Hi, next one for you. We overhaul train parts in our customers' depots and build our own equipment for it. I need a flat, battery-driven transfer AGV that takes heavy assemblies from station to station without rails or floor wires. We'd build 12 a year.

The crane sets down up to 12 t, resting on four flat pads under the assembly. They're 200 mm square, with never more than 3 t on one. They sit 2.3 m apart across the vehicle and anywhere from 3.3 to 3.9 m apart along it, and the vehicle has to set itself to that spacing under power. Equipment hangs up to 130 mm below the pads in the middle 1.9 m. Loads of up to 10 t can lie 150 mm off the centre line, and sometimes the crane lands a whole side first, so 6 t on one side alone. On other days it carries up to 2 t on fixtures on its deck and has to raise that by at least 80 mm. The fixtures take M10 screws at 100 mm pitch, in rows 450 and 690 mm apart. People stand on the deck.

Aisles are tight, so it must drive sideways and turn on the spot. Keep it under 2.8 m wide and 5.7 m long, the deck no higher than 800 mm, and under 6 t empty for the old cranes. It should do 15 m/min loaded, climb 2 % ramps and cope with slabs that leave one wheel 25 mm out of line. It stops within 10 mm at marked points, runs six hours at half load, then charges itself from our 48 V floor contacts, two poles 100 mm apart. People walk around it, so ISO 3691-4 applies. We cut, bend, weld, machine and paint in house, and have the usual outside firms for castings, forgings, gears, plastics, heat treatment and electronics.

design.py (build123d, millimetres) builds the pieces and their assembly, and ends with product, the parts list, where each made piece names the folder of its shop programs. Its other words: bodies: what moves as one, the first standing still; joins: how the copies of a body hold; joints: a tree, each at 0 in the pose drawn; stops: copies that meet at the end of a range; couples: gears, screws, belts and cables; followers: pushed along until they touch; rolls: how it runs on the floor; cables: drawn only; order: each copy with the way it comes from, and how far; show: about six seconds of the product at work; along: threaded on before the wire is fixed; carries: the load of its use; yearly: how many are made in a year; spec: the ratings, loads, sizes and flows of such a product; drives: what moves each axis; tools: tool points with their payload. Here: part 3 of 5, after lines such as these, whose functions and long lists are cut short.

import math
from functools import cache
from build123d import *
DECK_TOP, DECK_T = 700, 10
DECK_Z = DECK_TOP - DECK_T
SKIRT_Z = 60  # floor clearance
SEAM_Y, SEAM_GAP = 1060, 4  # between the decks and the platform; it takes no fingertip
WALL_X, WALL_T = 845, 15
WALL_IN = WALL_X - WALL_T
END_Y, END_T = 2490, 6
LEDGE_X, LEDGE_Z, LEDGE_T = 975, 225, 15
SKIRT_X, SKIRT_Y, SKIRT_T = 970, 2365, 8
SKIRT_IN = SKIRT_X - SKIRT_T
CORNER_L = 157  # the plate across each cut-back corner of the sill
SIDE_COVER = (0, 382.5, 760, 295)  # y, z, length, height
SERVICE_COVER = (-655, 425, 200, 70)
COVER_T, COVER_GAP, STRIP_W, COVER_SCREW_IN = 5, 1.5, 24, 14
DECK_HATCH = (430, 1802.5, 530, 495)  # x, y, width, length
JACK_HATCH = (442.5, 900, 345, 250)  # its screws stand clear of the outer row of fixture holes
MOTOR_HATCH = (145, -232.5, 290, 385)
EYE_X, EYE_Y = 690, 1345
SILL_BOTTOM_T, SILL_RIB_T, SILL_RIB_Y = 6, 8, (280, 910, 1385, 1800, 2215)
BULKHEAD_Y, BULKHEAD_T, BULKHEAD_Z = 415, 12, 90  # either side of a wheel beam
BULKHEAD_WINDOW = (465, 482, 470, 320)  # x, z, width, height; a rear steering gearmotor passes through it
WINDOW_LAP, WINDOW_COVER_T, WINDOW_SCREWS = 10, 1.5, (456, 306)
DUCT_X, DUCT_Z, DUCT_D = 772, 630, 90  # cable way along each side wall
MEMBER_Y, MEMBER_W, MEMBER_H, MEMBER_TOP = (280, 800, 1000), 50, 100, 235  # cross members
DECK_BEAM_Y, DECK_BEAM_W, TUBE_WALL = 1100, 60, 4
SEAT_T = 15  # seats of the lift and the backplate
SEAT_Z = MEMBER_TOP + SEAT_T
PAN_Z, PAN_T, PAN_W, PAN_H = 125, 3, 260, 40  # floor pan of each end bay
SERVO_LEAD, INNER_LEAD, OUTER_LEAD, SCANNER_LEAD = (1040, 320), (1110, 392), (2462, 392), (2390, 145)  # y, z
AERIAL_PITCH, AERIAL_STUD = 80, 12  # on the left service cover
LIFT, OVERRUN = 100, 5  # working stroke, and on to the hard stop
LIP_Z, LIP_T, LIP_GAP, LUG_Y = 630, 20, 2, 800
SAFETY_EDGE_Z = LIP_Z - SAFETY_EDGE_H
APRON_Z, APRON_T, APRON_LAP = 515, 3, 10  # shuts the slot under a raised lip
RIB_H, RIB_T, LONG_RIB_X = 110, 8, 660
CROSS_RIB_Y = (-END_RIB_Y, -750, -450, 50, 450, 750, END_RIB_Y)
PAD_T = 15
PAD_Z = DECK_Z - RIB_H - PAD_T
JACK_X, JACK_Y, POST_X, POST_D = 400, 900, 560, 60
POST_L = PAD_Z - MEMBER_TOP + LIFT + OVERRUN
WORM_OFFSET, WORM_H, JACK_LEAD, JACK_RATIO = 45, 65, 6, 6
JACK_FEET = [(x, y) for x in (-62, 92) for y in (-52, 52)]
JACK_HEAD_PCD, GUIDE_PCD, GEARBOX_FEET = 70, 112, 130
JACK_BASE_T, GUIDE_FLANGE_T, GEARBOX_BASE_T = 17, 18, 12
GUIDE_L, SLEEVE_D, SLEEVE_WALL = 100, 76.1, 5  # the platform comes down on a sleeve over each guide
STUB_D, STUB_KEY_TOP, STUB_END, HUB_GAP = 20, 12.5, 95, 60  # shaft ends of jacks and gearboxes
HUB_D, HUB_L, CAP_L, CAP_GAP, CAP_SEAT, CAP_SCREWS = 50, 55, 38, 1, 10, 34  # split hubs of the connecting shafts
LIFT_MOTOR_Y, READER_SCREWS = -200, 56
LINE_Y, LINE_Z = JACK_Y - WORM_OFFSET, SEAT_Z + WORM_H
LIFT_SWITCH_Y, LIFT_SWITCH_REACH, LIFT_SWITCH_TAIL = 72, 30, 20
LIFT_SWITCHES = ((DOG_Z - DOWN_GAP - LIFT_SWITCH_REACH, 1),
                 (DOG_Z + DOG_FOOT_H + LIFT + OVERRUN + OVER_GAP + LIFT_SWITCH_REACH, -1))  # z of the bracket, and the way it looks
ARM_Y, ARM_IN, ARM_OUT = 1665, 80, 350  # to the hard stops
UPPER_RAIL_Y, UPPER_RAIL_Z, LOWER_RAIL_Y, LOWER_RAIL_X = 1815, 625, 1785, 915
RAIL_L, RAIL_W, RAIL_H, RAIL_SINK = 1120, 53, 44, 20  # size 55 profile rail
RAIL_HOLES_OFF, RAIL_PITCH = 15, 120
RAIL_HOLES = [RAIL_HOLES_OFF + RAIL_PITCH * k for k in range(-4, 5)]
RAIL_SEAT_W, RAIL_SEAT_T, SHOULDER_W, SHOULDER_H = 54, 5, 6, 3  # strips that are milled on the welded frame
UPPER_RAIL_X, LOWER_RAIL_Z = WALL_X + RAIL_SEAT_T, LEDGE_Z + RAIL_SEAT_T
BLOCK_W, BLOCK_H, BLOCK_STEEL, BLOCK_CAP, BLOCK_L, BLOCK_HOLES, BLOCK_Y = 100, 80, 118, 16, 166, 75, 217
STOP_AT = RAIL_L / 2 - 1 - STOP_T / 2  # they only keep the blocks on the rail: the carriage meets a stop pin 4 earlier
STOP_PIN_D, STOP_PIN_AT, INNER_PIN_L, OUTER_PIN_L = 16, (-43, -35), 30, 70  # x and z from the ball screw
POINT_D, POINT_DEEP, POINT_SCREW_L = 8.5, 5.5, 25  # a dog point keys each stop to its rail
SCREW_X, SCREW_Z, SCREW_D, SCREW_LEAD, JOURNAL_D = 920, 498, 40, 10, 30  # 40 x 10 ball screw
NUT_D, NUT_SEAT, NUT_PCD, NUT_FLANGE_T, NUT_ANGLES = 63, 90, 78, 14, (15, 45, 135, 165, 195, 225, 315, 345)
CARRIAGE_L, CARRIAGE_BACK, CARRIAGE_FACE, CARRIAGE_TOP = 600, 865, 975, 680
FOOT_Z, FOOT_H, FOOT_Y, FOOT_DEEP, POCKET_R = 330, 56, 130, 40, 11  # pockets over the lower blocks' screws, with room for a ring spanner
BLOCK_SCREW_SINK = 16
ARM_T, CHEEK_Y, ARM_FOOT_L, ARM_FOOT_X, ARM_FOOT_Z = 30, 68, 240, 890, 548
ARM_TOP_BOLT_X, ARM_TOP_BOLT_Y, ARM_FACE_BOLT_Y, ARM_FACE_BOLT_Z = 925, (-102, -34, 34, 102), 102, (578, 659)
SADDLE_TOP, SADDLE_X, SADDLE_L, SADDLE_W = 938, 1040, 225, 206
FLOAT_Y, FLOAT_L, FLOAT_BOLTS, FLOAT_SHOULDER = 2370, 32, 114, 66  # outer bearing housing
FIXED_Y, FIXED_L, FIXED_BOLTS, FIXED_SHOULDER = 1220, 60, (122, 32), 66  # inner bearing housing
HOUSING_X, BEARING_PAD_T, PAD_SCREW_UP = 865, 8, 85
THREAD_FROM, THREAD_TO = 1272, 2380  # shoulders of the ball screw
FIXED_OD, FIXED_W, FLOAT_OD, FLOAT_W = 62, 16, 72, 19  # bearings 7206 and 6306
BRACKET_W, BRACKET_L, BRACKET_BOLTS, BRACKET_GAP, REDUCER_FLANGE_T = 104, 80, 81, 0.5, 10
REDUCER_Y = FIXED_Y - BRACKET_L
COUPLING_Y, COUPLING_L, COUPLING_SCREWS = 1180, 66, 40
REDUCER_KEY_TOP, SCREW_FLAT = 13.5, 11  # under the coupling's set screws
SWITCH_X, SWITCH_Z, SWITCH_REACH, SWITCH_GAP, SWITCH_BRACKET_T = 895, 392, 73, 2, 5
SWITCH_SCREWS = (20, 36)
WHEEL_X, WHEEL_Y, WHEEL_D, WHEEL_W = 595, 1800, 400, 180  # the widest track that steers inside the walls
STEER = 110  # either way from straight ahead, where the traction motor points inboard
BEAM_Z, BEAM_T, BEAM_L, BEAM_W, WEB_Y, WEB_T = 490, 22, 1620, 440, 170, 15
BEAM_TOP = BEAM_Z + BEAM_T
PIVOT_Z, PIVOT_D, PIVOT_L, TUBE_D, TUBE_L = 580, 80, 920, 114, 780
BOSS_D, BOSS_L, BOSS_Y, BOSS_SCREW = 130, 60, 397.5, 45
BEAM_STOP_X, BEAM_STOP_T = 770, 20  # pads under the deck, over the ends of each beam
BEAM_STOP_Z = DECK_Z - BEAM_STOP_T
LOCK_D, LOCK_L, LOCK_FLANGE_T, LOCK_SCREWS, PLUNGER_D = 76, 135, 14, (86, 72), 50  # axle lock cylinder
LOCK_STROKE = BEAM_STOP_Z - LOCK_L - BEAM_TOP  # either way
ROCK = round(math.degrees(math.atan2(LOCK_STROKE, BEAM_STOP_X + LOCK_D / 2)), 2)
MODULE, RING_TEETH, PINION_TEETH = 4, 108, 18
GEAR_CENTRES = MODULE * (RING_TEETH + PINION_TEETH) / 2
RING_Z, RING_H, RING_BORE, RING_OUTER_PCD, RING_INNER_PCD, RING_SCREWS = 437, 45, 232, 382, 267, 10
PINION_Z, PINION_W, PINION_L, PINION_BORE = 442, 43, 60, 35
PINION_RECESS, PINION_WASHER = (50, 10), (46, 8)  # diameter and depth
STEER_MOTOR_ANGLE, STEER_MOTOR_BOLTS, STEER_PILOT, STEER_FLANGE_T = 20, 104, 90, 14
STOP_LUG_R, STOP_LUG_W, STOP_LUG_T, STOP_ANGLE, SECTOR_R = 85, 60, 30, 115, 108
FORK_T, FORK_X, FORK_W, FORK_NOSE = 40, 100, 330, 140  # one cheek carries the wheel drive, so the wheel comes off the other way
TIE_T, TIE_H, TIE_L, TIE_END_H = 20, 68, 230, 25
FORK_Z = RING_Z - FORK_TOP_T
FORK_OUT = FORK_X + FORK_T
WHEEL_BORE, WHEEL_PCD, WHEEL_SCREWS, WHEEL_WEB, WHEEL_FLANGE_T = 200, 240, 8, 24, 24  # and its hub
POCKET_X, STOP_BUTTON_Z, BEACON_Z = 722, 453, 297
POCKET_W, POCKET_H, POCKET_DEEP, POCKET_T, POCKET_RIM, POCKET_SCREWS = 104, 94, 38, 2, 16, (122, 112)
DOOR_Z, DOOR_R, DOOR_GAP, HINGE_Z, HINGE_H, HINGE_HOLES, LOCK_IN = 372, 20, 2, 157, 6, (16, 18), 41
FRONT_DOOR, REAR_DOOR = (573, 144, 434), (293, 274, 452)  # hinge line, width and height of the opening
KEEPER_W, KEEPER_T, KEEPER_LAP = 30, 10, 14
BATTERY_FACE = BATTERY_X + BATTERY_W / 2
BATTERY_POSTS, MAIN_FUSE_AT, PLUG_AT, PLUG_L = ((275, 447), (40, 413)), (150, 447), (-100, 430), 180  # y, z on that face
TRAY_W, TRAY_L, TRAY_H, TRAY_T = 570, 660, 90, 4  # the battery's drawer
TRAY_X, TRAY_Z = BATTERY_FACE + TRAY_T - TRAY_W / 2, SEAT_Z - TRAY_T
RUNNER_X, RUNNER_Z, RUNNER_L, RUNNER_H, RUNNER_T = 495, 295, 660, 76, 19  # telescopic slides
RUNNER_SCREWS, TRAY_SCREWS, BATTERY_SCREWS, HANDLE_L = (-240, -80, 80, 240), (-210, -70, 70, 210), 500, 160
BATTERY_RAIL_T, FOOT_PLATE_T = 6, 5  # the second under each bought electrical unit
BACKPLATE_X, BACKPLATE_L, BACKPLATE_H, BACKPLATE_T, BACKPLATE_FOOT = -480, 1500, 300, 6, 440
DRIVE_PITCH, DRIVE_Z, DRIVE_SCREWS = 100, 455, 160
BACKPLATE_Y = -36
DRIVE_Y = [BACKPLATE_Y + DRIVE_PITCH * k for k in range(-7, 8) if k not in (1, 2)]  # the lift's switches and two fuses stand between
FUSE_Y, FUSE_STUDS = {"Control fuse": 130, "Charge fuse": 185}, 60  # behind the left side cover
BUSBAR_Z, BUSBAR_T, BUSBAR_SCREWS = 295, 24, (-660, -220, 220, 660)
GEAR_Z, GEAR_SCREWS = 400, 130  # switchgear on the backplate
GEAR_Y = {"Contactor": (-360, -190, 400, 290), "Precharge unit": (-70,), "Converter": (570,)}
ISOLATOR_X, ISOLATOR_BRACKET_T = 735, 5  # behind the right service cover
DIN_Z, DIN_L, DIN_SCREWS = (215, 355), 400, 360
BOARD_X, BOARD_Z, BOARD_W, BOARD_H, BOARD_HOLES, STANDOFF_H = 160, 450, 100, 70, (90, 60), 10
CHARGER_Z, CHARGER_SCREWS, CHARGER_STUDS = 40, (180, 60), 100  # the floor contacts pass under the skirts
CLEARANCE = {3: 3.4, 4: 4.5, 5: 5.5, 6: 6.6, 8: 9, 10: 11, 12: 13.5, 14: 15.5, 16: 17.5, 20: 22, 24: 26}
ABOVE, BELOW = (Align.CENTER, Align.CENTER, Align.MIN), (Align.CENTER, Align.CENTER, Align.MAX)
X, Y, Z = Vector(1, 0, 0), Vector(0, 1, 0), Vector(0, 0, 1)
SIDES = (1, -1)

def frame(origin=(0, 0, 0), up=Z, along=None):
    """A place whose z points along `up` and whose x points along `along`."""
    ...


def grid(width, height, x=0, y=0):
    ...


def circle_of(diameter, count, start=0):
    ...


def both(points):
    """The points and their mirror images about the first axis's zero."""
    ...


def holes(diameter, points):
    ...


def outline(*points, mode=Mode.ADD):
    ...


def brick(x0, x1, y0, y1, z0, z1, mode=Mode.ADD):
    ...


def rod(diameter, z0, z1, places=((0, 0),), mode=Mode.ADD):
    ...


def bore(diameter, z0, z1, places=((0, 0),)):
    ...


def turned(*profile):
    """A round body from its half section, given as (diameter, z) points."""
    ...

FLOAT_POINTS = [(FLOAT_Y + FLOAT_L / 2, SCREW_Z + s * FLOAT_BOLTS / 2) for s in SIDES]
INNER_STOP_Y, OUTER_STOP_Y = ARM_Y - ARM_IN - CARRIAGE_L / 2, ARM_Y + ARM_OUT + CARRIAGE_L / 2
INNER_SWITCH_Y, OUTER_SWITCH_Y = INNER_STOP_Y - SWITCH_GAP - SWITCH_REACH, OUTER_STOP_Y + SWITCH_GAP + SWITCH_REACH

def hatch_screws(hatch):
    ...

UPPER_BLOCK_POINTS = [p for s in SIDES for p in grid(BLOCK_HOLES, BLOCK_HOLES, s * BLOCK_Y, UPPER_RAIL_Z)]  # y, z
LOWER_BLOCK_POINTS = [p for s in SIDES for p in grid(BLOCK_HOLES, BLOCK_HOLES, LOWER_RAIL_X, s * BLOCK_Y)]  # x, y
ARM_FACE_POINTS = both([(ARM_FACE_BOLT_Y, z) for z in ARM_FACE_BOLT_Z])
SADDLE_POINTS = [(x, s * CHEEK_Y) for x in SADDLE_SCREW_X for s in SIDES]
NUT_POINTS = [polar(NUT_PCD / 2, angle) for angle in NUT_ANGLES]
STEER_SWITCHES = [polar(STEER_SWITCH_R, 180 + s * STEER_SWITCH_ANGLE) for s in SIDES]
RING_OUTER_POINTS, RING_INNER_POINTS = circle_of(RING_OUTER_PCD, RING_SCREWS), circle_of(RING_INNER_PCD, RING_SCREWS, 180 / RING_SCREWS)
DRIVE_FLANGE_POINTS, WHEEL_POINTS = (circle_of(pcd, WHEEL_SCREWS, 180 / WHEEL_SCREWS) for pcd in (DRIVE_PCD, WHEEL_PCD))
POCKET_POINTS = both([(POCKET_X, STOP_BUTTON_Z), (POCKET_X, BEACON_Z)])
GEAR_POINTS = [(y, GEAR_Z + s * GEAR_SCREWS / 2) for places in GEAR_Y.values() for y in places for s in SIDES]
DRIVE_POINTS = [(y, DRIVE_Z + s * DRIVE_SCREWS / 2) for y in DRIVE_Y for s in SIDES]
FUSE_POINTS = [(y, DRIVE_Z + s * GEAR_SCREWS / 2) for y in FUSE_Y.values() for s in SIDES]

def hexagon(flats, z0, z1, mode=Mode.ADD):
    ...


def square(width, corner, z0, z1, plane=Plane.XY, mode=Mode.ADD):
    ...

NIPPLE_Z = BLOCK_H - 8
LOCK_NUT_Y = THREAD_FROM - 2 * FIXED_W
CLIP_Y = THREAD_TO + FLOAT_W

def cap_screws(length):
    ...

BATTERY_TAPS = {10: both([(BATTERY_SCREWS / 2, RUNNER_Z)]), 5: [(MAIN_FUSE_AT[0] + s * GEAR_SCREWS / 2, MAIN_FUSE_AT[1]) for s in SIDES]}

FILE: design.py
@cache
def make_aerial():
    with BuildPart() as aerial:
        add(turned((0, -16), (AERIAL_STUD, -16), (AERIAL_STUD, 0), (48, 0), (48, 10), (38, 16), (0, 17)))
    return aerial.part


def foot_plate(width, screws):
    with BuildPart() as plate:
        with BuildSketch():
            RectangleRounded(width, screws + 16, 4)
            holes(CLEARANCE[5], [(0, s * screws / 2) for s in SIDES])
        extrude(amount=FOOT_PLATE_T)
    return plate.part


@cache
def make_servo_drive():
    with BuildPart() as drive:
        add(foot_plate(95, DRIVE_SCREWS))
        Box(95, DRIVE_SCREWS - 20, 46, align=ABOVE)
        with Locations((0, 0, 46)), GridLocations(12, 0, 7, 1):
            Box(4, DRIVE_SCREWS - 40, 12, mode=Mode.SUBTRACT)  # cooling ribs
    return drive.part


@cache
def make_switchgear(width, deep):
    with BuildPart() as unit:
        add(foot_plate(width, GEAR_SCREWS))
        Box(width, GEAR_SCREWS - 24, deep, align=ABOVE)
        chamfer(unit.edges().group_by(Axis.Z)[-1], 4)
    return unit.part


@cache
def make_isolator():
    with BuildPart() as isolator:
        add(make_switchgear(90, 55))
        rod(60, 55, 65)
        brick(-7, 7, -34, 34, 65, 85)
    return isolator.part


@cache
def make_contactor():
    with BuildPart() as contactor:
        add(make_switchgear(66, 24))
        add(turned((0, 24), (58, 24), (58, 76), (52, 80), (0, 80)))
    return contactor.part


@cache
def make_busbar():
    with BuildPart() as busbar:
        Box(BACKPLATE_L - 20, 44, BUSBAR_T, align=ABOVE)
        with BuildSketch(), Locations(*[(y, 0) for y in BUSBAR_SCREWS]):
            SlotOverall(11, 6)
        extrude(amount=BUSBAR_T, mode=Mode.SUBTRACT)
    return busbar.part


@cache
def make_code_reader():
    with BuildPart() as reader:
        square(72, 6, -50, 0)
        add(turned((0, -50), (60, -50), (60, -62), (52, -62), (48, -58), (0, -58)))
        bore(5, -12, 0, both([(READER_SCREWS / 2, 0)]))
    return reader.part


CHARGER_H = PAN_Z - PAN_T - CHARGER_Z - 4


@cache
def make_charging_block():
    with BuildPart() as block:
        Box(220, 110, CHARGER_H, align=BELOW)
        chamfer(block.edges().group_by(Axis.Z)[0].filter_by(Axis.X), 24)  # ramps for the floor contacts
        bore(20, -CHARGER_H, 0, both([(CHARGER_STUDS / 2, 0)]))
        bore(6, -16, 0, grid(*CHARGER_SCREWS))
    return block.part


@cache
def make_charging_plates():
    with BuildPart() as plates:
        with Locations(*[(s * CHARGER_STUDS / 2, 0, -CHARGER_H) for s in SIDES]):
            Box(70, 60, 4, align=BELOW)
            Cylinder(10, CHARGER_H + 24, align=ABOVE)  # its stud
        chamfer(plates.edges().group_by(Axis.Z)[0].filter_by(Axis.X), 3.5)
    return plates.part


@cache
def make_din_rail():
    half = ((13.5, 0), (13.5, 6.5), (17.5, 6.5), (17.5, 7.5), (12.5, 7.5), (12.5, 1))  # EN 60715, 35 x 7.5
    with BuildPart() as rail:
        with BuildSketch(Plane.YZ):
            outline(*half, *[(-u, v) for u, v in half[::-1]])
        extrude(amount=DIN_L / 2, both=True)
        bore(CLEARANCE[5], 0, 1, both([(DIN_SCREWS / 2, 0)]))
    return rail.part


@cache
def make_din_module(width, height, deep):
    with BuildPart() as module:
        brick(-width / 2, width / 2, -height / 2, height / 2, 4, deep - 18)
        brick(-width / 2, width / 2, 14 - height / 2, height / 2 - 14, 4, deep)  # terminals stand on the two steps
        brick(-width, width, -16.9, 16.9, 0, 7.5, Mode.SUBTRACT)  # its catches reach behind the rail's lips
        brick(-width, width, -17.5, 17.5, 6.5, 7.5, Mode.SUBTRACT)
    return module.part


@cache
def make_standoff():
    with BuildPart() as standoff:
        hexagon(5.5, 0, STANDOFF_H)
        rod(3, -6, 0)
        bore(3, STANDOFF_H - 6, STANDOFF_H)
    return standoff.part


# ---------------------------------------------------------------- placing, joining and order of assembly
SCREWS = {  # standard, thread, length
    "Rail screw": ("ISO4762", 14, 45), "Upper block screw": ("ISO4762", 12, 45), "Lower block screw": ("ISO4017", 12, 35),
    "Ball nut screw": ("ISO4762", 8, 30), "Outer housing screw": ("ISO4762", 12, 100), "Inner housing screw": ("ISO4762", 10, 100),
    "Reducer screw": ("ISO4762", 8, 110), "Arm bolt": ("ISO4762", 16, 50), "Bracket screw": ("ISO4762", 5, 12),
    "Hub screw": ("ISO4762", 6, 20), "Coupling set screw": ("ISO4026", 8, 12), "Pinion screw": ("ISO10642", 12, 30),
    "Wheel screw": ("ISO4762", 16, 45), "Pivot set screw": ("ISO4026", 12, 25),
    "Slewing ring screw": ("ISO4762", 12, 40), "Wheel drive screw": ("ISO4762", 16, 60), "Gearmotor screw": ("ISO4762", 10, 30),
    "Axle lock screw": ("ISO4762", 10, 30), "Jack foot screw": ("ISO4762", 12, 30),
    "Lift screw": ("ISO4762", 10, 30), "Gearbox screw": ("ISO4762", 10, 25), "Post screw": ("ISO4762", 20, 40),
    "Hatch screw": ("ISO10642", 8, 20), "Cover screw": ("ISO10642", 5, 12), "Hinge screw": ("ISO10642", 5, 12),
    "Edge rail screw": ("ISO7380", 5, 10), "Pocket screw": ("ISO7380", 4, 8), "Socket screw": ("ISO7380", 3, 8),
    "Pivot pin screw": ("ISO4762", 4, 20), "Scanner bracket screw": ("ISO4762", 8, 16), "Scanner screw": ("ISO7380", 5, 10),
    "Pan screw": ("ISO4762", 6, 12), "Battery screw": ("ISO4762", 10, 16), "Drive screw": ("ISO4762", 5, 10),
    "Busbar screw": ("ISO4762", 5, 30), "Reader screw": ("ISO4762", 5, 25), "DIN rail screw": ("ISO7380", 5, 10),
    "Board screw": ("ISO4762", 3, 6), "Charger screw": ("ISO4762", 6, 16),
    "Runner screw": ("ISO4762", 6, 10), "Tray screw": ("ISO10642", 6, 12), "Window screw": ("ISO7380", 5, 10),
    "Pad screw": ("ISO10642", 8, 20), "Saddle screw": ("ISO10642", 10, 50),
}
# screws with a short grip, and set screws, go in with thread lock
LOCKED = ("Bracket screw", "Post screw", "Edge rail screw", "Pocket screw", "Scanner bracket screw", "Scanner screw", "Pan screw",
          "Battery screw", "Drive screw", "DIN rail screw", "Board screw", "Coupling set screw", "Pinion screw",
          "Wheel screw", "Pivot set screw", "Stop dog screw", "Runner screw", "Tray screw", "Window screw")
PLACES, BODIES, JOINS, ORDER = {}, {"frame": []}, [], []
JOINTS, STOPS, COUPLES, FOLLOWERS, DRIVES, TOOLS, WHEELS = [], [], [], [], [], [], []


class Site:
    """One of up to four mirror images of a place on the vehicle."""

    def __init__(self, sx=1, sy=1):
        self.sx, self.sy = sx, sy
        self.name = f"{'rear' if sy > 0 else 'front'} {'right' if sx > 0 else 'left'}"

    def v(self, vector):
        x, y, z = Vector(vector)
        return Vector(self.sx * x, self.sy * y, z)

    def at(self, origin, up=Z, along=X):
        """For a piece that is symmetric about its own xz plane."""
        return frame(self.v(origin), self.v(up), self.v(along))

    def flat(self, origin, along, across):
        """For a plate that is symmetric about its middle plane."""
        return frame(self.v(origin), self.v(along).cross(self.v(across)), self.v(along))


CORNERS = [Site(sx, sy) for sy in (-1, 1) for sx in SIDES]
LONG_SIDES = [Site(sx, 1) for sx in SIDES]
ENDS = [Site(1, sy) for sy in (-1, 1)]


def listed(vector):
    return [round(value, 4) + 0 for value in Vector(vector)]


def axis_of(place, direction=Z):
    return (place * Pos(direction)).position - place.position


def label(name):
    return f"{name}, thread lock" if name in LOCKED else name


def put(name, place=Location(), body="frame"):
    PLACES.setdefault(name, []).append(place)
    copy = f"{label(name)}-{len(PLACES[name])}"
    BODIES.setdefault(body, []).append(copy)
    return copy


def put_all(name, place, points, z=0, body="frame"):
    return [put(name, place * Pos(x, y, z), body) for x, y in points]

def join(kind, copy, *others):
    JOINS.extend([copy, other, kind] for other in others)
    return copy


def fit(steps, copies, way=None, travel=0):
    step = {"put": [copies] if isinstance(copies, str) else list(copies)}
    if way is not None:
        step.update({"from": listed(way), "travel": travel})
    steps.append(step)
    return copies


def fit_along(steps, copies, *moves):
    """For a way in that isn't straight; the moves lead from the place outward."""
    fit(steps, copies)
    steps[-1]["path"] = [listed(move) for move in moves]
    return copies


def fit_group(steps, name, inner, way, travel):
    steps.append({"group": name, "steps": inner})
    fit(steps, "@" + name, way, travel)


def fasten(steps, name, place, points, z=0, body="frame", path=()):
    """Screws whose heads bear at height z of the place; they are driven along its -z."""
    screws = put_all(name, place, points, z, body)
    return fit_along(steps, screws, *path) if path else fit(steps, screws, axis_of(place), SCREWS[name][2] + 2)


def joint(name, kind, on, moves, at, axis, limits=None, **more):
    JOINTS.append({"name": name, "type": kind, "on": on, "moves": moves, "at": listed(at), "axis": listed(axis), **more})
    if limits:
        JOINTS[-1]["range"] = list(limits)
    return name


FLIP = Rot(180, 0, 0)
UPRIGHT = frame(up=X, along=Y)  # stands a sketch up: its x across, its y up, facing +x


def end_face(sy, y=END_Y):
    """Seen from outside that end: x to the right, y up, z outward."""
    return frame((0, sy * y, 0), sy * Y, -sy * X)


def wall_face(site, y, z, x=WALL_X):
    return site.at((x, y, z), X, Y)


def corner_of(site):
    along = CORNER_L / 2 / math.sqrt(2)
    return site.at((SKIRT_IN - along, SKIRT_Y + along, 0), Z, X + Y)


BEAMS = {-1: "front rocking beam", 1: "rocking beam"}
WALLS, STRIPS, BULKHEADS, BOSSES, BEAM_STOPS, SLEEVES, END_WALLS, KEEPERS = {}, {}, {}, {}, {}, {}, {}, {}
TRACKS = ((UPPER_RAIL_X, UPPER_RAIL_Y, UPPER_RAIL_Z, X, Y), (LOWER_RAIL_X, LOWER_RAIL_Y, LOWER_RAIL_Z, Z, -Y))  # a rail's base, up, along


def weld_side(site):
    """A side wall with its box sill; all seams are MAG fillets."""
    steps, out = [], site.v(X)
    wall = WALLS[site.sx] = fit(steps, put("Side wall", site.flat((WALL_X - WALL_T / 2, 0, 0), Y, Z)))
    for name, (y, z, length, _) in (("Side cover strip", SIDE_COVER), ("Service cover strip", SERVICE_COVER)):
        x = WALL_IN + (WALL_T - COVER_T) / 2
        strips = [join("weld", put(name, site.flat((x, y + s * length / 2, z), -s * Y, Z)), wall) for s in SIDES]
        STRIPS[site.sx, name] = fit(steps, strips, -out, 20)
    halves = [Site(site.sx, s) for s in SIDES]
    pads = [put(name, half.at((WALL_X, y, SCREW_Z), X, Z)) for half in halves
            for name, y in (("Bearing pad", FLOAT_POINTS[0][0]), ("Inner packer", FIXED_Y + FIXED_L / 2))]
    fit(steps, pads, out, 30)
    for half in halves:
        fasten(steps, "Pad screw", half.at((WALL_X, FLOAT_POINTS[0][0], SCREW_Z), X, Z), [(PAD_SCREW_UP, 0)], BEARING_PAD_T)
    ledge = fit(steps, put("Ledge", site.flat((0, 0, LEDGE_Z - LEDGE_T / 2), Y, X)), out, 20)
    # rail seats, bearing pads and inner packers are milled in one clamping of the welded frame
    for (x, y, z, up, along), plate, shoulder in zip(TRACKS, (wall, ledge), (Z, -X)):
        under = Vector(x, y, z) + along * RAIL_HOLES_OFF - up * RAIL_SEAT_T
        seats = [put("Rail seat", frame(half.v(under), half.v(up), half.v(shoulder).cross(half.v(up)))) for half in halves]
        join("weld", plate, *fit(steps, seats, site.v(up), 20))
    ribs = fit(steps, [put("Sill rib", site.flat((0, s * y, 0), X, Z)) for y in SILL_RIB_Y for s in SIDES], out, 150)
    bottom = fit(steps, put("Sill bottom", site.flat((0, 0, SKIRT_Z + SILL_BOTTOM_T / 2), Y, X)), -Z, 20)
    skirt = fit(steps, put("Skirt", site.flat((SKIRT_X - SKIRT_T / 2, 0, 0), Y, Z)), out, 20)
    corners = fit(steps, [put("Corner plate", corner_of(Site(site.sx, s)) * UPRIGHT) for s in SIDES], -Z, 160)
    join("weld", wall, ledge, bottom, *ribs, *pads)
    join("weld", ledge, skirt, *ribs, *corners)
    join("weld", bottom, skirt)
    if site.sx > 0:
        bracket = put("Isolator bracket", wall_face(site, *SERVICE_COVER[:2], ISOLATOR_X - ISOLATOR_BRACKET_T))
        fit(steps, join("weld", bracket, wall), -out, 20)
    return steps


def weld_bulkheads(end):
    made = []
    for side in (-1, 1):
        steps, name = [], f"bulkhead {len(BULKHEADS) + 1}"
        place = Site(-end.sy, end.sy).flat((0, WHEEL_Y + side * BULKHEAD_Y, 0), X, Z)
        plate = BULKHEADS[end.sy, side] = fit(steps, put("Bulkhead", place))
        boss = BOSSES[end.sy, side] = end.at((0, WHEEL_Y + side * BOSS_Y, PIVOT_Z), side * Y, -Z)
        fit(steps, join("weld", put("Pivot boss", boss), plate), end.v(side * Y), 70)
        fit_group(ORDER, name, steps, -X, 30)
        made.append(plate)
    return made


def weld_deck(end):
    steps, place = [], Site(end.sy, end.sy).at((0, 0, DECK_TOP))
    deck = fit(steps, put("Rear deck" if end.sy > 0 else "Front deck", place))
    under = [put("Eye boss", place * Pos(x, y, -DECK_T) * Rot(0, 0, 90)) for x, y in both([(EYE_X, EYE_Y)])]
    join("weld", BULKHEADS[end.sy, -1], *under)
    if end.sy < 0:
        under += put_all("Deck hatch frame", place, both([DECK_HATCH[:2]]), -DECK_T)
    fit(steps, under, -Z, 50)
    join("weld", deck, *under, *WALLS.values(), END_WALLS[end.sy], BULKHEADS[end.sy, -1], BULKHEADS[end.sy, 1])
    fit_group(ORDER, deck.split("-")[0].lower(), steps, Z, 60)
    return deck


def weld_frame():
    fit_group(ORDER, "right side", weld_side(LONG_SIDES[0]), X, 10)
    across = [plate for end in ENDS for plate in weld_bulkheads(end)]
    members = {s * y: put("Cross member", Pos(0, s * y, MEMBER_TOP - MEMBER_H / 2)) for y in MEMBER_Y for s in SIDES}
    beams = [put("Deck beam", end.at((0, DECK_BEAM_Y, DECK_Z - DECK_BEAM_W / 2))) for end in ENDS]
    fit(ORDER, [*members.values(), *beams], -X, 30)
    fit_group(ORDER, "left side", weld_side(LONG_SIDES[1]), -X, 30)
    for wall in WALLS.values():
        join("weld", wall, *across, *members.values(), *beams)
    seat_z, seats = MEMBER_TOP + SEAT_T / 2, []
    for site in CORNERS:
        near, far = members[site.sy * MEMBER_Y[1]], members[site.sy * MEMBER_Y[2]]
        seats.append(join("weld", put("Jack seat", site.flat((0, 0, seat_z), X, Y)), near, far))
        if site.sx > 0:
            seats.append(join("weld", put("Gearbox seat", site.flat((0, 0, seat_z), X, Y)), near, far))
            seat = put("Battery rail", Pos(RUNNER_X, 0, 0) * Rot(0, 0, 90 - 90 * site.sy))
        else:
            seat = put("Backplate seat", site.flat((0, MEMBER_Y[0], seat_z), X, Y))
        seats.append(join("weld", seat, members[site.sy * MEMBER_Y[0]]))
        stop = put("Beam stop", site.flat((0, WHEEL_Y, BEAM_STOP_Z + BEAM_STOP_T / 2), X, Y))
        BEAM_STOPS[site.sx, site.sy] = join("weld", stop, WALLS[site.sx])
    seats.append(join("weld", put("Motor seat", Pos(0, 0, seat_z)), members[MEMBER_Y[0]], members[-MEMBER_Y[0]]))
    fit(ORDER, seats + list(BEAM_STOPS.values()), Z, 500)
    fit(ORDER, join("weld", put("Belly plate", Pos(0, 0, MEMBER_TOP - MEMBER_H)), *members.values()), -Z, 100)
    for end, name, (hinge, width, _), beam in zip(ENDS, ("Front wall", "Rear wall"), (FRONT_DOOR, REAR_DOOR), beams):
        steps, face = [], end_face(end.sy)
        wall = END_WALLS[end.sy] = fit(steps, put(name, face))
        keepers = put_all("Door keeper", face, both([(hinge - width + KEEPER_LAP - KEEPER_W / 2, DOOR_Z)]), -END_T)
        KEEPERS[end.sy] = fit(steps, keepers, -end.v(Y), 20)
        join("weld", wall, *keepers, *WALLS.values())
        fit_group(ORDER, name.lower(), steps, end.v(Y), 30)
        join("weld", weld_deck(end), beam, BEAM_STOPS[1, end.sy], BEAM_STOPS[-1, end.sy])


def line_lead_holes(site):
    for name, leads in (("Wall grommet", (INNER_LEAD, OUTER_LEAD)), ("Wide wall grommet", (SERVO_LEAD, SCANNER_LEAD))):
        fit(ORDER, [put(name, site.at((WALL_X - WALL_T / 2, y, z), -X, Y)) for y, z in leads], -site.v(X), 30)


def close_windows(end):
    for side in SIDES:
        face = end.at((0, WHEEL_Y + side * (BULKHEAD_Y + BULKHEAD_T / 2), BULKHEAD_WINDOW[1]), side * Y)
        for s in SIDES:
            place = face * Pos(s * BULKHEAD_WINDOW[0], 0)
            fit(ORDER, put("Window cover", place), axis_of(place), 20)
            fasten(ORDER, "Window screw", place, grid(*WINDOW_SCREWS), WINDOW_COVER_T)


def wheel_place(site):
    """Under a steering axis, with x outward."""
    return Pos(site.v((WHEEL_X, WHEEL_Y, 0))) * Rot(0, 0, 0 if site.sx > 0 else 180)


def fork_place(site):
    """The same, with x toward the traction motor, which lies inboard when the wheel runs lengthwise."""
    return wheel_place(site) * Rot(0, 0, 180)


def build_fork(site, carrier):
    steps, unit = [], fork_place(site)
    fork, wheel, inboard = f"{site.name} fork", f"{site.name} wheel", axis_of(unit, X)
    axle = unit * Pos(0, 0, WHEEL_D / 2) * UPRIGHT  # z along it, y up

    top = fit(steps, put("Fork top", unit * Pos(0, 0, FORK_Z), fork))
    cheek = fit(steps, put("Fork cheek", axle * Pos(0, 0, FORK_X), fork), -Z, 30)
    ties = fit(steps, [put("Fork tie", unit * frame((FORK_X, s * (FORK_W - TIE_T) / 2, FORK_Z), -Y, X), fork) for s in SIDES], -inboard, 30)
    lug = fit(steps, put("Stop lug", unit * Pos(-STOP_LUG_R, 0, 0) * UPRIGHT, fork), Z, 30)
    join("weld", top, cheek, *ties, lug)
    join("weld", cheek, *ties)
    gear = put("Slewing gear", unit * Pos(0, 0, RING_Z), fork)
    fit(steps, [gear, put("Slewing race", unit * Pos(0, 0, RING_Z), carrier)], Z, 90)
    fasten(steps, "Slewing ring screw", unit * Pos(0, 0, FORK_Z) * FLIP, RING_OUTER_POINTS, body=fork)

    servo = fit(steps, [put("Traction servo", axle, fork), put("Wheel hub", axle, wheel)], -inboard, 600)  # motor first, through the cheek
    fasten(steps, "Wheel drive screw", axle, DRIVE_FLANGE_POINTS, FORK_OUT, fork)
    tread = put("Wheel tread", axle, wheel)
    fit_along(steps, [put("Wheel centre", axle, wheel), tread], -140 * inboard, -400 * Z)
    fasten(steps, "Wheel screw", axle * FLIP, WHEEL_POINTS, WHEEL_WEB / 2, wheel)

    joint(f"{site.name} steering", "hinge", carrier, fork, (unit * Pos(0, 0, RING_Z)).position, Z, (-STEER, STEER))
    joint(wheel, "hinge", fork, wheel, axle.position, X)
    DRIVES.append({"joint": wheel, "by": servo, "rated": 750, "peak": 1500, "speed": 96, "brake": True})
    WHEELS.append([wheel, tread])
    return steps, gear


def gearmotor_place(site):
    """On a steering pinion's axis, with x along the motor."""
    if site.sy > 0:
        return site.at((WHEEL_X, WHEEL_Y + GEAR_CENTRES, BEAM_TOP), Z, -X)
    return wheel_place(site) * Pos(-GEAR_CENTRES, 0, BEAM_TOP) * Rot(0, 0, STEER_MOTOR_ANGLE)


def build_steering(site, carrier, gear):
    steps, name = [], f"{site.name} pinion"
    flange = gearmotor_place(site)
    turn = frame(flange.position, Z, site.v((WHEEL_X, WHEEL_Y, BEAM_TOP)) - flange.position) * Rot(0, 0, 180 / PINION_TEETH)
    servo = fit(steps, [put("Steering servo", flange, carrier), put("Steering shaft", turn, name)])
    seat = turn * Pos(0, 0, PINION_Z - BEAM_TOP)
    pinion = fit(steps, put("Steering pinion", seat, name), -Z, 70)
    under = seat * Pos(0, 0, PINION_RECESS[1] - PINION_WASHER[1]) * FLIP
    fit(steps, put("Pinion washer", under, name), -Z, 20)
    fasten(steps, "Pinion screw", under, [(0, 0)], body=name)
    joint(name, "hinge", carrier, name, seat.position, Z)
    COUPLES.append({"follows": name, "drive": f"{site.name} steering", "ratio": -RING_TEETH / PINION_TEETH, "between": [pinion, gear]})
    DRIVES.append({"joint": f"{site.name} steering", "by": servo, "rated": 1900, "peak": 3400, "speed": 25, "brake": True})
    return steps


def fit_axle_lock(site, plate):
    """Its plunger follows the beam while the valve is open, and stands on shut-in oil when it isn't; the rim is the steel stop."""
    name, place = f"{site.name} axle lock", site.at((BEAM_STOP_X, WHEEL_Y, BEAM_STOP_Z), Z, Y)
    cylinder, plunger = fit(ORDER, [put("Axle lock", place), put("Axle lock plunger", place, name)], -Z, 700)
    fasten(ORDER, "Axle lock screw", place * FLIP, grid(*LOCK_SCREWS), LOCK_FLANGE_T)
    joint(name, "slide", "frame", name, place.position, Z, (-LOCK_STROKE, LOCK_STROKE), holds_by=[plunger, cylinder])
    FOLLOWERS.append({"joint": name, "between": [plunger, plate], "toward": -1})
    STOPS.extend({"joint": name, "at": s * LOCK_STROKE, "between": [plunger, cylinder]} for s in SIDES)
    STOPS.append({"joint": BEAMS[site.sy], "at": -site.sx * ROCK, "between": [plate, cylinder]})
    return plunger


def build_wheel_beam(end):
    """Each beam rocks between two lock cylinders. A hose joins the two cylinders of each side, so one beam can only rock against
    the other: the wheels follow a twisted floor, and both axles carry the roll."""
    steps, body, centre = [], BEAMS[end.sy], Pos(0, end.sy * WHEEL_Y, 0)
    pivot = centre * frame((0, 0, PIVOT_Z), Y)
    plate = fit(steps, put("Rear beam plate" if end.sy > 0 else "Beam plate", centre * Pos(0, 0, BEAM_Z), body))
    plungers = [fit_axle_lock(Site(s, end.sy), plate) for s in SIDES]
    joint(body, "hinge", "frame", body, pivot.position, Y, (-ROCK, ROCK), holds_by=[plungers[0], plate])
    webs = fit(steps, [put("Beam web", centre * frame((0, s * WEB_Y, 0), -Y, X), body) for s in SIDES], Z, 30)
    tube = fit(steps, put("Pivot tube", pivot, body), Y, 650)
    join("weld", plate, *webs)
    join("weld", tube, *webs)
    for s in SIDES:
        bush = put("Pivot bush", centre * frame((0, s * TUBE_L / 2, PIVOT_Z), s * Y), body)
        fit(steps, join("press", bush, tube), s * Y, 90)
    fit(steps, put("Grease nipple", pivot * frame((0, TUBE_D / 2, 0), Y), body), -Z, 20)
    for s in SIDES:
        site = Site(s, end.sy)
        unit, drive = wheel_place(site), f"{site.name} steering drive"
        fork, gear = build_fork(site, body)
        fit_group(steps, f"{site.name} fork", fork, -Z, 80)
        fasten(steps, "Slewing ring screw", unit, RING_INNER_POINTS, BEAM_TOP, body)
        steps.append({"group": drive, "steps": build_steering(site, body, gear)})
        # in service a front one comes up through its hatch, and a rear one out through the bulkhead's window and a rear door
        fit_along(steps, "@" + drive, *((6 * Z, 240 * Y) if end.sy > 0 else (270 * Z,)))
        fasten(steps, "Gearmotor screw", gearmotor_place(site), grid(STEER_MOTOR_BOLTS, STEER_MOTOR_BOLTS), STEER_FLANGE_T, body)
        fit(steps, [put("Limit switch", unit * Pos(x, y, BEAM_TOP) * FLIP, body) for x, y in STEER_SWITCHES], Z, 80)
    fit_group(ORDER, "rear beam" if end.sy > 0 else "front beam", steps, -Z, 700)
    fit(ORDER, [put("Pivot shim", BOSSES[end.sy, side] * FLIP) for side in SIDES], -Z, 120)
    fit(ORDER, put("Pivot shaft", pivot), -end.v(Y), WHEEL_Y + PIVOT_L / 2 - SEAM_Y + 40)
    for side in SIDES:
        seat = BOSSES[end.sy, side] * frame((0, 0, BOSS_SCREW), X)
        fasten(ORDER, "Pivot set screw", seat, [(0, 0)], PIVOT_D / 2 - 0.04 + SCREWS["Pivot set screw"][2])
        face = centre * frame((0, side * PIVOT_L / 2, PIVOT_Z), side * Y)
        fit(ORDER, put("Stop washer", face * FLIP), side * Y, 20)
        fasten(ORDER, "Post screw", face, [(0, 0)], DECK_T)


def connect(name, start, way, length, body, aside):
    """A connecting shaft, brought in from the side and raised under its stubs; returns the places of its two hubs."""
    place = frame(start, way, -Z)
    fit_along(ORDER, put(name, place, body), -13 * Z, 40 * aside, 460 * Z)
    return place, frame(Vector(start) + way * length, -way, -Z)


def close_hub(name, hub, stub, body, path=(460 * Z,)):
    fit_along(ORDER, join("clamp", put(f"{name} cap", hub, body), stub), *path)
    fasten(ORDER, "Hub screw", hub * frame(up=-X, along=Y), [(y, -z) for y, z in cap_screws(CAP_L)[:2]], CAP_SEAT, body, path)


def build_lift_drive():
    """Each unit is screwed to its own seat, and the shafts go in between them; returns the two hubs that wait for the motor."""
    line, waiting, reader = "lift shaft", {}, Pos(0, 0, MEMBER_TOP)
    fit(ORDER, put("Code reader", reader), -Z, 200)
    fasten(ORDER, "Reader screw", reader, both([(READER_SCREWS / 2, 0)]), SEAT_T)
    joint("lift", "slide", "frame", "platform", (0, 0, DECK_TOP), Z, (0, LIFT + OVERRUN))
    joint(line, "hinge", "frame", line, (0, LIFT_MOTOR_Y, LINE_Z), Y)
    for end, (name, length) in zip(ENDS, LINE_SHAFTS.items()):
        which = end.name.split()[0]
        cross, gearbox = f"{which} cross shaft", f"{which.title()} bevel"
        joint(cross, "hinge", "frame", cross, end.v((0, LINE_Y, LINE_Z)), X)
        box = end.at((0, LINE_Y, SEAT_Z), Z, -Y)
        shafts = [put(f"{gearbox} input shaft", box * frame((0, 0, WORM_H), X, -Z), line),
                  put(f"{gearbox} output shaft", box * frame((0, 0, WORM_H), Y, -Z), cross)]
        fit(ORDER, [put(f"{gearbox} gearbox", box), *shafts], Z, 460)
        fasten(ORDER, "Gearbox screw", box, grid(GEARBOX_FEET, GEARBOX_FEET), GEARBOX_BASE_T)
        waiting[name], hub = connect(name, (0, LIFT_MOTOR_Y + end.sy * HUB_GAP, LINE_Z), end.v(Y), length, line, X)
        close_hub(name, hub, shafts[0], line)
        bevels = {"follows": line, "drive": cross, "between": shafts} if end.sy < 0 else {"follows": cross, "drive": line, "between": shafts[::-1]}
        for s in SIDES:
            site = Site(s, end.sy)
            nut, jack, first = f"{site.name} jack wheel", site.at((JACK_X, JACK_Y, SEAT_Z), Z, -Y), end.sy < 0 < s
            screw, wheel = put("Jack screw", jack, "platform"), put("Jack wheel", jack * Pos(0, 0, WORM_H - 15), nut)
            worm = put("Jack worm", jack * frame((WORM_OFFSET, 0, WORM_H), Y, -Z), cross)
            fit(ORDER, [put("Jack housing", jack), screw, wheel, worm], Z, 530)
            fasten(ORDER, "Jack foot screw", jack, JACK_FEET, JACK_BASE_T)
            hubs = connect("Cross shaft", site.v((HUB_GAP, LINE_Y, LINE_Z)), s * X, CROSS_SHAFT_L, cross, end.v(Y))
            for hub, stub in zip(hubs, (shafts[1], worm)):
                close_hub("Cross shaft", hub, stub, cross)
            joint(nut, "hinge", "frame", nut, jack.position, Z)
            if first:
                COUPLES.append({"follows": nut, "drive": "lift", "ratio": -360 / JACK_LEAD, "between": [wheel, screw], "unit": True})
                COUPLES.append({"follows": cross, "drive": nut, "ratio": JACK_RATIO, "between": [worm, wheel], "unit": True})
            if s > 0:
                COUPLES.append({**bevels, "ratio": -1 if end.sy < 0 else 1, "unit": True})
            if not first:
                COUPLES.append({"follows": nut, "drive": cross, "ratio": -end.sy / JACK_RATIO, "between": [wheel, worm], "unit": True})
    for site in CORNERS:
        guide = site.at((POST_X, JACK_Y, SEAT_Z))
        fit(ORDER, put("Guide bush", guide), Z, 460)
        fasten(ORDER, "Lift screw", guide, circle_of(GUIDE_PCD, 4), GUIDE_FLANGE_T)
        fit(ORDER, put("Guide post", site.at((POST_X, JACK_Y, PAD_Z - POST_L)), "platform"), Z, 580)
        SLEEVES[site.name] = fit(ORDER, put("Stop sleeve", guide * frame((0, 0, GUIDE_L), X, Z)), Z, 360)
    return waiting


def fit_lift_motor(hubs):
    """It goes in and out alone, through the motor hatch, and drops into the open hubs of both line shafts."""
    line, base, to_hatch = "lift shaft", Pos(0, LIFT_MOTOR_Y, SEAT_Z), MOTOR_HATCH[0] * X
    servo = [put("Lift servo", base), put("Lift servo shaft", base * frame((0, 0, WORM_H), Y, -Z), line)]
    fit_along(ORDER, servo, 15 * Z, to_hatch, 460 * Z)
    fasten(ORDER, "Gearbox screw", base, grid(GEARBOX_FEET, GEARBOX_FEET), GEARBOX_BASE_T, path=(385 * Z, to_hatch, 100 * Z))
    for name, hub in hubs.items():
        close_hub(name, hub, servo[1], line, (45 * Z, to_hatch, 400 * Z))
    DRIVES.append({"joint": "lift", "by": servo, "rated": 30000, "peak": 60000, "speed": 6, "brake": True})
    close_hatch("Motor hatch", Pos(*MOTOR_HATCH[:2], DECK_TOP), MOTOR_HATCH, "platform")


def lift_switch_place(z, way):
    return frame((BACKPLATE_X, LIFT_SWITCH_Y, z), -X, way * Z)


def fit_lift_switch(steps, z, way):
    """It is screwed in or out to its gap, and locked by its nut; the left side cover gives the way to it."""
    place, out = lift_switch_place(z, way), (-80 * X, way * 100 * Z, -320 * X)
    fit_along(steps, put("Switch bracket", place), *out)
    fasten(steps, "Bracket screw", place, [(x, 0) for x in SWITCH_SCREWS], SWITCH_BRACKET_T, path=out)
    fit_along(steps, put("Lift switch", place * frame((0, 0, SWITCH_X - WALL_X), X)), -way * (LIFT_SWITCH_REACH + 5) * Z, *out)


def fit_battery():
    """It rides out over the ledge in a drawer, which locks in and out, once its plug is drawn."""
    steps, drawer = [], Pos(TRAY_X, 0, TRAY_Z)
    sides = [frame((RUNNER_X, s * TRAY_L / 2, RUNNER_Z), s * Y) for s in SIDES]
    front, face = frame((BATTERY_FACE + TRAY_T, 0, RUNNER_Z), X, Y), Pos(BATTERY_FACE, 0, 0) * UPRIGHT
    fit(steps, put("Battery tray", drawer))
    for side in sides:
        fit(steps, [put("Battery runner", side), put("Battery runner channel", side)], axis_of(side), 20)
        fasten(steps, "Tray screw", side * FLIP, [(x, 0) for x in TRAY_SCREWS], TRAY_T)
    fit(steps, put("Bow handle", front), X, 20)
    fasten(steps, "Tray screw", front * FLIP, both([(HANDLE_L / 2, 0)]), TRAY_T)
    fit(steps, [put("Battery", face), put("Battery plug", face)], Z, 120)
    fasten(steps, "Battery screw", face, BATTERY_TAPS[10], TRAY_T)
    fit(steps, put("Main fuse", face * Pos(MAIN_FUSE_AT) * Rot(0, 0, 90)), X, 20)
    fasten(steps, "Drive screw", face, BATTERY_TAPS[5], FOOT_PLATE_T)
    fit_group(ORDER, "battery drawer", steps, X, 720)  # through the opening of the side cover
    for side in sides:
        fasten(ORDER, "Runner screw", side, [(x, 0) for x in RUNNER_SCREWS], RUNNER_T + BATTERY_RAIL_T)


def fit_power():
    steps, plate = [], Pos(BACKPLATE_X, 0, 0) * UPRIGHT
    back = plate * Rot(0, 180, 0)
    fit(steps, put("Backplate", plate))
    for name, places in GEAR_Y.items():
        fit(steps, put_all(name, plate, [(y, GEAR_Z) for y in places], BACKPLATE_T), X, 20)
    fasten(steps, "Drive screw", plate, GEAR_POINTS, BACKPLATE_T + FOOT_PLATE_T)
    fit(steps, put_all("Servo drive", back, [(-y, DRIVE_Z) for y in DRIVE_Y]) + put_all("Busbar", back, [(-BACKPLATE_Y, BUSBAR_Z)]), -X, 20)
    fit(steps, [put(name, back * Pos(-y, DRIVE_Z)) for name, y in FUSE_Y.items()], -X, 20)
    fasten(steps, "Drive screw", back, [(-y, z) for y, z in DRIVE_POINTS + FUSE_POINTS], FOOT_PLATE_T)
    fasten(steps, "Busbar screw", back, [(-BACKPLATE_Y - y, BUSBAR_Z) for y in BUSBAR_SCREWS], BUSBAR_T)
    fit_lift_switch(steps, *LIFT_SWITCHES[0])
    fit_group(ORDER, "backplate", steps, Z, 460)
    feet = put_all("Battery screw", Location(), [(-BACKPLATE_FOOT, s * MEMBER_Y[0]) for s in SIDES], SEAT_Z + BACKPLATE_T)
    fit_along(ORDER, feet, 18 * Z, 100 * X, 460 * Z)
    fit_battery()
    seat = wall_face(LONG_SIDES[0], *SERVICE_COVER[:2], ISOLATOR_X)
    fit(ORDER, put("Isolator", seat * Rot(0, 0, 90)), Z, 120)
    fasten(ORDER, "Drive screw", seat, both([(GEAR_SCREWS / 2, 0)]), FOOT_PLATE_T)


def close_hatch(name, place, hatch, body):
    fit(ORDER, put(name, place, body), Z, 20)
    fasten(ORDER, "Hatch screw", place, hatch_screws(hatch), body=body)


def build_platform():
    steps, body = [], "platform"
    plate = fit(steps, put("Platform plate", Pos(0, 0, DECK_TOP), body))
    frames = [put("Jack hatch frame", site.at((*JACK_HATCH[:2], DECK_Z)), body) for site in CORNERS]
    frames = fit(steps, frames + [put("Motor hatch frame", Pos(*MOTOR_HATCH[:2], DECK_Z), body)], -Z, 20)
    lips = fit(steps, [put("Platform lip", site.at((WALL_X - LIP_T / 2, 0, DECK_Z), Z, Y), body) for site in LONG_SIDES], -Z, 20)
    cross = fit(steps, [put("Cross rib", frame((0, y, DECK_Z), -Y, X), body) for y in CROSS_RIB_Y], -Z, 80)
    long = fit(steps, [put("Long rib", site.flat((LONG_RIB_X, 0, DECK_Z), Y, Z), body) for site in LONG_SIDES], -Z, 120)
    join("weld", plate, *frames, *lips, *cross, *long)
    aprons = [put("Platform apron", site.flat((WALL_X - LIP_T - APRON_T / 2, 0, 0), Y, Z), body) for site in LONG_SIDES]
    for copy in lips + long + fit(steps, aprons, -Z, 130):
        join("weld", copy, *cross)
    for apron, lip in zip(aprons, lips):
        join("weld", apron, lip)
    pads = [join("weld", put("Jack pad", site.flat((0, 0, PAD_Z + PAD_T / 2), X, Y), body), *cross[::-site.sy][:2]) for site in CORNERS]
    dog = put("Lift dog", Pos(BACKPLATE_X - SWITCH_X + WALL_X, 0, 0) * UPRIGHT, body)
    fit(steps, pads + [join("weld", dog, cross[3])], -Z, 80)
    for site in CORNERS:
        lug = put("Platform lug", site.flat((WALL_X, LUG_Y, (LIP_Z + DECK_Z) / 2), X, Z), body)
        fit(steps, join("weld", lug, lips[site.sx < 0]), site.v(X), 20)
    for site, lip in zip(LONG_SIDES, lips):  # it goes down ahead of the lip, past the decks' corners and on to the wall
        edge = put("Safety edge", site.at((WALL_X - LIP_T / 2, 0, SAFETY_EDGE_Z), Z, Y), body)
        fit(steps, join("glue", edge, lip), site.v(X), 30)
    fit_group(ORDER, "platform", steps, Z, 320)
    fit_lift_switch(ORDER, *LIFT_SWITCHES[1])  # it stands over the dog's foot
    STOPS.append({"joint": "lift", "at": 0, "between": [pads[0], SLEEVES[CORNERS[0].name]]})
    for site in CORNERS:
        fasten(ORDER, "Lift screw", site.at((JACK_X, JACK_Y, PAD_Z)), circle_of(JACK_HEAD_PCD, 4, 45), PAD_T, body)
        fasten(ORDER, "Post screw", site.at((POST_X, JACK_Y, PAD_Z)), [(0, 0)], PAD_T, body)
        foot = site.at((POST_X, JACK_Y, PAD_Z - POST_L))
        washer = fit(ORDER, put("Stop washer", foot, body), -Z, 80)
        fasten(ORDER, "Post screw", foot * FLIP, [(0, 0)], DECK_T, body)
        close_hatch("Jack hatch", site.at((*JACK_HATCH[:2], DECK_TOP)), JACK_HATCH, body)
    STOPS.append({"joint": "lift", "at": LIFT + OVERRUN, "between": [washer, f"Jack seat-{len(CORNERS)}"]})
    TOOLS.append({"on": plate, "at": [0, 0, DECK_TOP], "payload_kg": 2000})


def weld_arm(site, body):
    steps, middle = [], site.at((0, ARM_Y, 0))
    face = fit(steps, put("Arm face plate", site.flat((CARRIAGE_FACE + ARM_T / 2, ARM_Y, 0), Y, Z), body))
    top = fit(steps, put("Arm top plate", middle * Pos(0, 0, CARRIAGE_TOP), body), -site.v(X), 20)
    cheeks = fit(steps, [put("Arm cheek", site.flat((0, ARM_Y + s * CHEEK_Y, 0), X, Z), body) for s in SIDES], Z, 180)
    risers = fit(steps, [put("Arm riser", site.flat((0, ARM_Y + s * CHEEK_Y, 0), X, Z), body) for s in SIDES], Z, 20)
    saddle = fit(steps, put("Saddle", middle * Pos(0, 0, SADDLE_TOP), body), Z, 20)
    fasten(steps, "Saddle screw", middle, SADDLE_POINTS, SADDLE_TOP, body)  # they draw it down on the risers before it is welded
    join("weld", face, top)
    for cheek, riser in zip(cheeks, risers):
        join("weld", cheek, face, top, riser)
        join("weld", riser, saddle)
    TOOLS.append({"on": saddle, "at": listed(site.v((SADDLE_X + SADDLE_L / 2, ARM_Y + CHEEK_Y, SADDLE_TOP))), "payload_kg": 3000})
    return steps

def build_slide(site):
    arm, spindle = f"{site.name} arm", f"{site.name} ball screw"
    out, far, middle = site.v(X), site.v(Y), site.at((0, ARM_Y, 0))
    axis = site.at((SCREW_X, 0, SCREW_Z), Y, X)  # along the ball screw, z measured from the vehicle's middle

    def stop(x, y, z, up, sense):
        place = site.at((x, y + sense * STOP_AT, z), up, Y)
        fit(ORDER, put("Rail stop", place * UPRIGHT), sense * far, 35)
        fit(ORDER, put("Stop dog screw", place * Pos(0, 0, RAIL_H - POINT_DEEP + POINT_SCREW_L)), site.v(up), POINT_SCREW_L + 5)

    def fit_housing(which, y, stop_y, sense, travel):
        """With the pin that is the carriage's hard stop at that end."""
        inner = []
        housing = fit(inner, put(f"{which} housing", axis * Pos(0, 0, y)))
        pin = put(f"{which} stop pin", site.at((SCREW_X + STOP_PIN_AT[0], stop_y, SCREW_Z + STOP_PIN_AT[1]), sense * Y))
        fit(inner, join("press", pin, housing), -sense * far, 40)
        fit_group(ORDER, f"{site.name} {which.lower()} housing", inner, sense * far, travel)
        STOPS.append({"joint": arm, "at": ARM_OUT if sense > 0 else -ARM_IN, "between": [carriage, pin]})

    steps = []
    carriage = fit(steps, put("Carriage", middle, arm))
    for x, y, z, up, along in TRACKS:
        place = site.at((x, y, z), up, along)
        rail = fit(ORDER, put("Rail", place), site.v(up), 60)
        fasten(ORDER, "Rail screw", place, [(s, 0) for s in RAIL_HOLES], RAIL_H - RAIL_SINK)
        fit(ORDER, join("press", put("Rail plugs", place), rail), site.v(up), 10)
    for x, y, z, up, _ in TRACKS:
        stop(x, y, z, up, -1)
        for s in (-1, 1):
            place = site.at((x, ARM_Y + s * BLOCK_Y, z), up, s * Y)
            fit(steps, [put(name, place, arm) for name in ("Guide block", "Block caps", "Block wipers")], -site.v(up), 80)
            fit(steps, put("Grease nipple", place * frame((BLOCK_L / 2, 0, NIPPLE_Z), X), arm), s * far, 20)
    face = site.at((CARRIAGE_FACE, ARM_Y, 0), X, Z)
    fasten(steps, "Upper block screw", face, [(z, y) for y, z in UPPER_BLOCK_POINTS], -BLOCK_SCREW_SINK, arm)
    for x in sorted({x for x, _ in LOWER_BLOCK_POINTS}):  # tightened on the bench, with the blocks against their lip
        screws = put_all("Lower block screw", middle, [p for p in LOWER_BLOCK_POINTS if p[0] == x], FOOT_Z, arm)
        fit_along(steps, screws, 36 * Z, out * (40 if x > LOWER_RAIL_X else -40))
    flange = site.at((SCREW_X, ARM_Y + CARRIAGE_L / 2, SCREW_Z), Y, Z)
    screw, nut = fit(steps, [put("Ball screw", axis, spindle), put("Ball nut", flange, arm)], far, 800)
    fasten(steps, "Ball nut screw", flange, NUT_POINTS, NUT_FLANGE_T, arm)
    fit_group(ORDER, f"{site.name} carriage", steps, far, 1350)
    for x, y, z, up, _ in TRACKS:
        stop(x, y, z, up, 1)

    seat = site.at((WALL_X, FIXED_Y + FIXED_L / 2, SCREW_Z), X, Z)
    fit_housing("Inner", FIXED_Y, INNER_STOP_Y, -1, 120)
    fasten(ORDER, "Inner housing screw", seat, grid(*FIXED_BOLTS), HOUSING_X - WALL_X + FIXED_SHOULDER)
    for k in (1, 2):
        place = axis * Pos(0, 0, THREAD_FROM - k * FIXED_W)
        fit(ORDER, [put("Thrust bearing outer ring", place), put("Thrust bearing inner ring", place, spindle)], -far, 100)
    fit(ORDER, put("Lock nut", axis * Pos(0, 0, LOCK_NUT_Y) * FLIP, spindle), -far, 70)
    fit(ORDER, put("Motor bracket", axis * Pos(0, 0, REDUCER_Y)), -far, 110)
    fit(ORDER, put("Coupling", axis * Pos(0, 0, COUPLING_Y), spindle), -far, 90)
    drive = site.at((SCREW_X, REDUCER_Y, SCREW_Z), Y, Z)
    servo = [put("Slide servo", drive), put("Reducer shaft", axis * Pos(0, 0, REDUCER_Y), spindle)]
    fit(ORDER, servo + [put("Reducer flange", drive), put("Servo bands", drive)], -far, 50)
    fit(ORDER, put_all("Reducer screw", drive * FLIP, grid(BRACKET_BOLTS, BRACKET_BOLTS), REDUCER_FLANGE_T), -far, 350)  # past the motor
    for s, seat in ((-1, REDUCER_KEY_TOP), (1, SCREW_FLAT)):
        fasten(ORDER, "Coupling set screw", axis * frame((0, 0, COUPLING_Y + s * COUPLING_SCREWS / 2), X), [(0, 0)], seat + 12, spindle)

    seat = site.at((WALL_X, FLOAT_POINTS[0][0], SCREW_Z), X, Z)
    fit(ORDER, put("Outer packer", seat * Pos(0, 0, BEARING_PAD_T)), far, 140)
    fit_housing("Outer", FLOAT_Y, OUTER_STOP_Y, 1, 190)
    fasten(ORDER, "Outer housing screw", seat, both([(FLOAT_BOLTS / 2, 0)]), HOUSING_X - WALL_X + FLOAT_SHOULDER)
    place = axis * Pos(0, 0, THREAD_TO)
    fit(ORDER, [put("Support bearing outer ring", place), put("Support bearing inner ring", place, spindle)], far, 40)
    fit(ORDER, join("snap", put("Circlip", axis * Pos(0, 0, CLIP_Y + 0.05), spindle), screw), far, 20)

    for y, way in ((OUTER_SWITCH_Y, -Y), (INNER_SWITCH_Y, Y)):
        place = site.at((WALL_X, y, SWITCH_Z), X, way)
        fit(ORDER, put("Switch bracket", place), out, 140)
        fasten(ORDER, "Bracket screw", place, [(x, 0) for x in SWITCH_SCREWS], SWITCH_BRACKET_T)
        fit(ORDER, put("Limit switch", place * frame((0, 0, SWITCH_X - WALL_X), X)), -site.v(way), 80)

    fit_group(ORDER, arm, weld_arm(site, arm), out, 130)
    fasten(ORDER, "Arm bolt", middle, [(ARM_TOP_BOLT_X, y) for y in ARM_TOP_BOLT_Y], CARRIAGE_TOP + ARM_T, arm)
    fasten(ORDER, "Arm bolt", face, [(z, y) for y, z in ARM_FACE_POINTS], ARM_T, arm)

    joint(arm, "slide", "frame", arm, site.v((SCREW_X, ARM_Y, SCREW_Z)), far, (-ARM_IN, ARM_OUT))
    joint(spindle, "hinge", "frame", spindle, site.v((SCREW_X, THREAD_FROM, SCREW_Z)), far)
    COUPLES.append({"follows": spindle, "drive": arm, "ratio": -360 / SCREW_LEAD, "between": [screw, nut], "unit": True})
    DRIVES.append({"joint": arm, "by": servo, "rated": 12000, "peak": 30000, "speed": 50, "brake": True})


def fit_controls(end):
    face, out = end_face(end.sy, WHEEL_Y + BULKHEAD_Y + BULKHEAD_T / 2), end.v(Y)
    for z, row in zip(DIN_Z, MODULE_ROWS[end.sy]):
        place = face * Pos(0, z)
        rail = fit(ORDER, put("DIN rail", place), out, 130)
        fasten(ORDER, "DIN rail screw", place, both([(DIN_SCREWS / 2, 0)]), 1)
        fit(ORDER, [join("snap", put(name, place * Pos(x, 0)), rail) for name, x in row], out, 130)
    place = face * Pos(BOARD_X, BOARD_Z)
    fit(ORDER, put_all("Standoff", place, grid(*BOARD_HOLES)), out, 140)
    fit(ORDER, put("Distribution board", place * Pos(0, 0, STANDOFF_H)), out, 130)
    fit(ORDER, put_all("Board screw", place, grid(*BOARD_HOLES), STANDOFF_H + 1.6), out, 130)
    for side in SIDES:
        fit(ORDER, [put("Grommet", end.at((s * DUCT_X, WHEEL_Y + side * BULKHEAD_Y, DUCT_Z), side * Y)) for s in SIDES], side * out, 30)


def fit_device(steps, name, place, panel, head="head"):
    way = axis_of(place)
    fit(steps, [put(f"{name} barrel", place), put(f"{name} {head}", place)], way, 30)
    fit(steps, put(f"{name} contact block", place * Pos(0, 0, -panel)), -way, 20)


def fit_lock(steps, kind, place, door, panel, body):
    """Barrel and nut; the plug is returned, to go in once the door is hung."""
    way = axis_of(place)
    barrel = fit(steps, put(f"{kind} barrel", place, door), way, 30)
    fit(steps, put(f"{kind} nut", place * Pos(0, 0, -panel) * FLIP, door), -way, 20)
    plug = put(f"{kind} plug", place, body)
    joint(body, "hinge", door, body, place.position, way, (0, 90), holds_by=[plug, barrel])
    return plug


def fit_doors(end):
    face, out = end_face(end.sy), end.v(Y)
    name, (hinge, width, _) = ("Rear door", REAR_DOOR) if end.sy > 0 else ("Front door", FRONT_DOOR)
    for s, keeper in zip((-1, 1), KEEPERS[end.sy]):
        steps, body = [], f"{Site(-s * end.sy, end.sy).name} door"
        place = face * Pos(s * hinge, DOOR_Z) * Rot(0, 0, 180 if s > 0 else 0)  # on the hinge line, x toward the lock
        door = fit(steps, put(name, place, body))
        for y in (HINGE_Z, -HINGE_Z):
            fit(steps, [put("Hinge fixed leaf", place * Pos(0, y)), put("Hinge moving leaf", place * Pos(0, y), body)], out, 20)
        rows = [y + t * HINGE_HOLES[1] for y in (HINGE_Z, -HINGE_Z) for t in SIDES]
        fasten(steps, "Hinge screw", place, [(HINGE_HOLES[0], y) for y in rows], 5, body)
        lock = place * Pos(width - LOCK_IN, 0)
        plug = fit_lock(steps, "Cam lock", lock, body, END_T, f"{body} lock")
        fit_group(ORDER, body, steps, out, 40)
        fasten(ORDER, "Hinge screw", place, [(-HINGE_HOLES[0], y) for y in rows], 5)
        fit(ORDER, plug, -out, 40)
        fit(ORDER, put("Cam lock key", lock, f"{body} lock"), out, 30)
        joint(body, "hinge", "frame", body, (place * Pos(0, 0, HINGE_H)).position, axis_of(place, -Y), (0, DOOR_OPEN), after={f"{body} lock": 90})
        STOPS.append({"joint": body, "at": 0, "between": [door, keeper]})
    for x, z in POCKET_POINTS:
        steps, place = [], face * Pos(x, z)
        flange = fit(steps, put("Pocket flange", place))
        fit(steps, join("weld", put("Pocket tray", place * Pos(0, 0, -POCKET_DEEP)), flange), -out, 20)  # TIG
        floor = place * Pos(0, 0, POCKET_T - POCKET_DEEP)
        fit_device(steps, *(("Stop button", floor, POCKET_T) if z == STOP_BUTTON_Z else ("Beacon", floor, POCKET_T, "lens")))
        fit_group(ORDER, flange.lower(), steps, out, 100)
        fasten(ORDER, "Pocket screw", place, grid(*POCKET_SCREWS), POCKET_T)
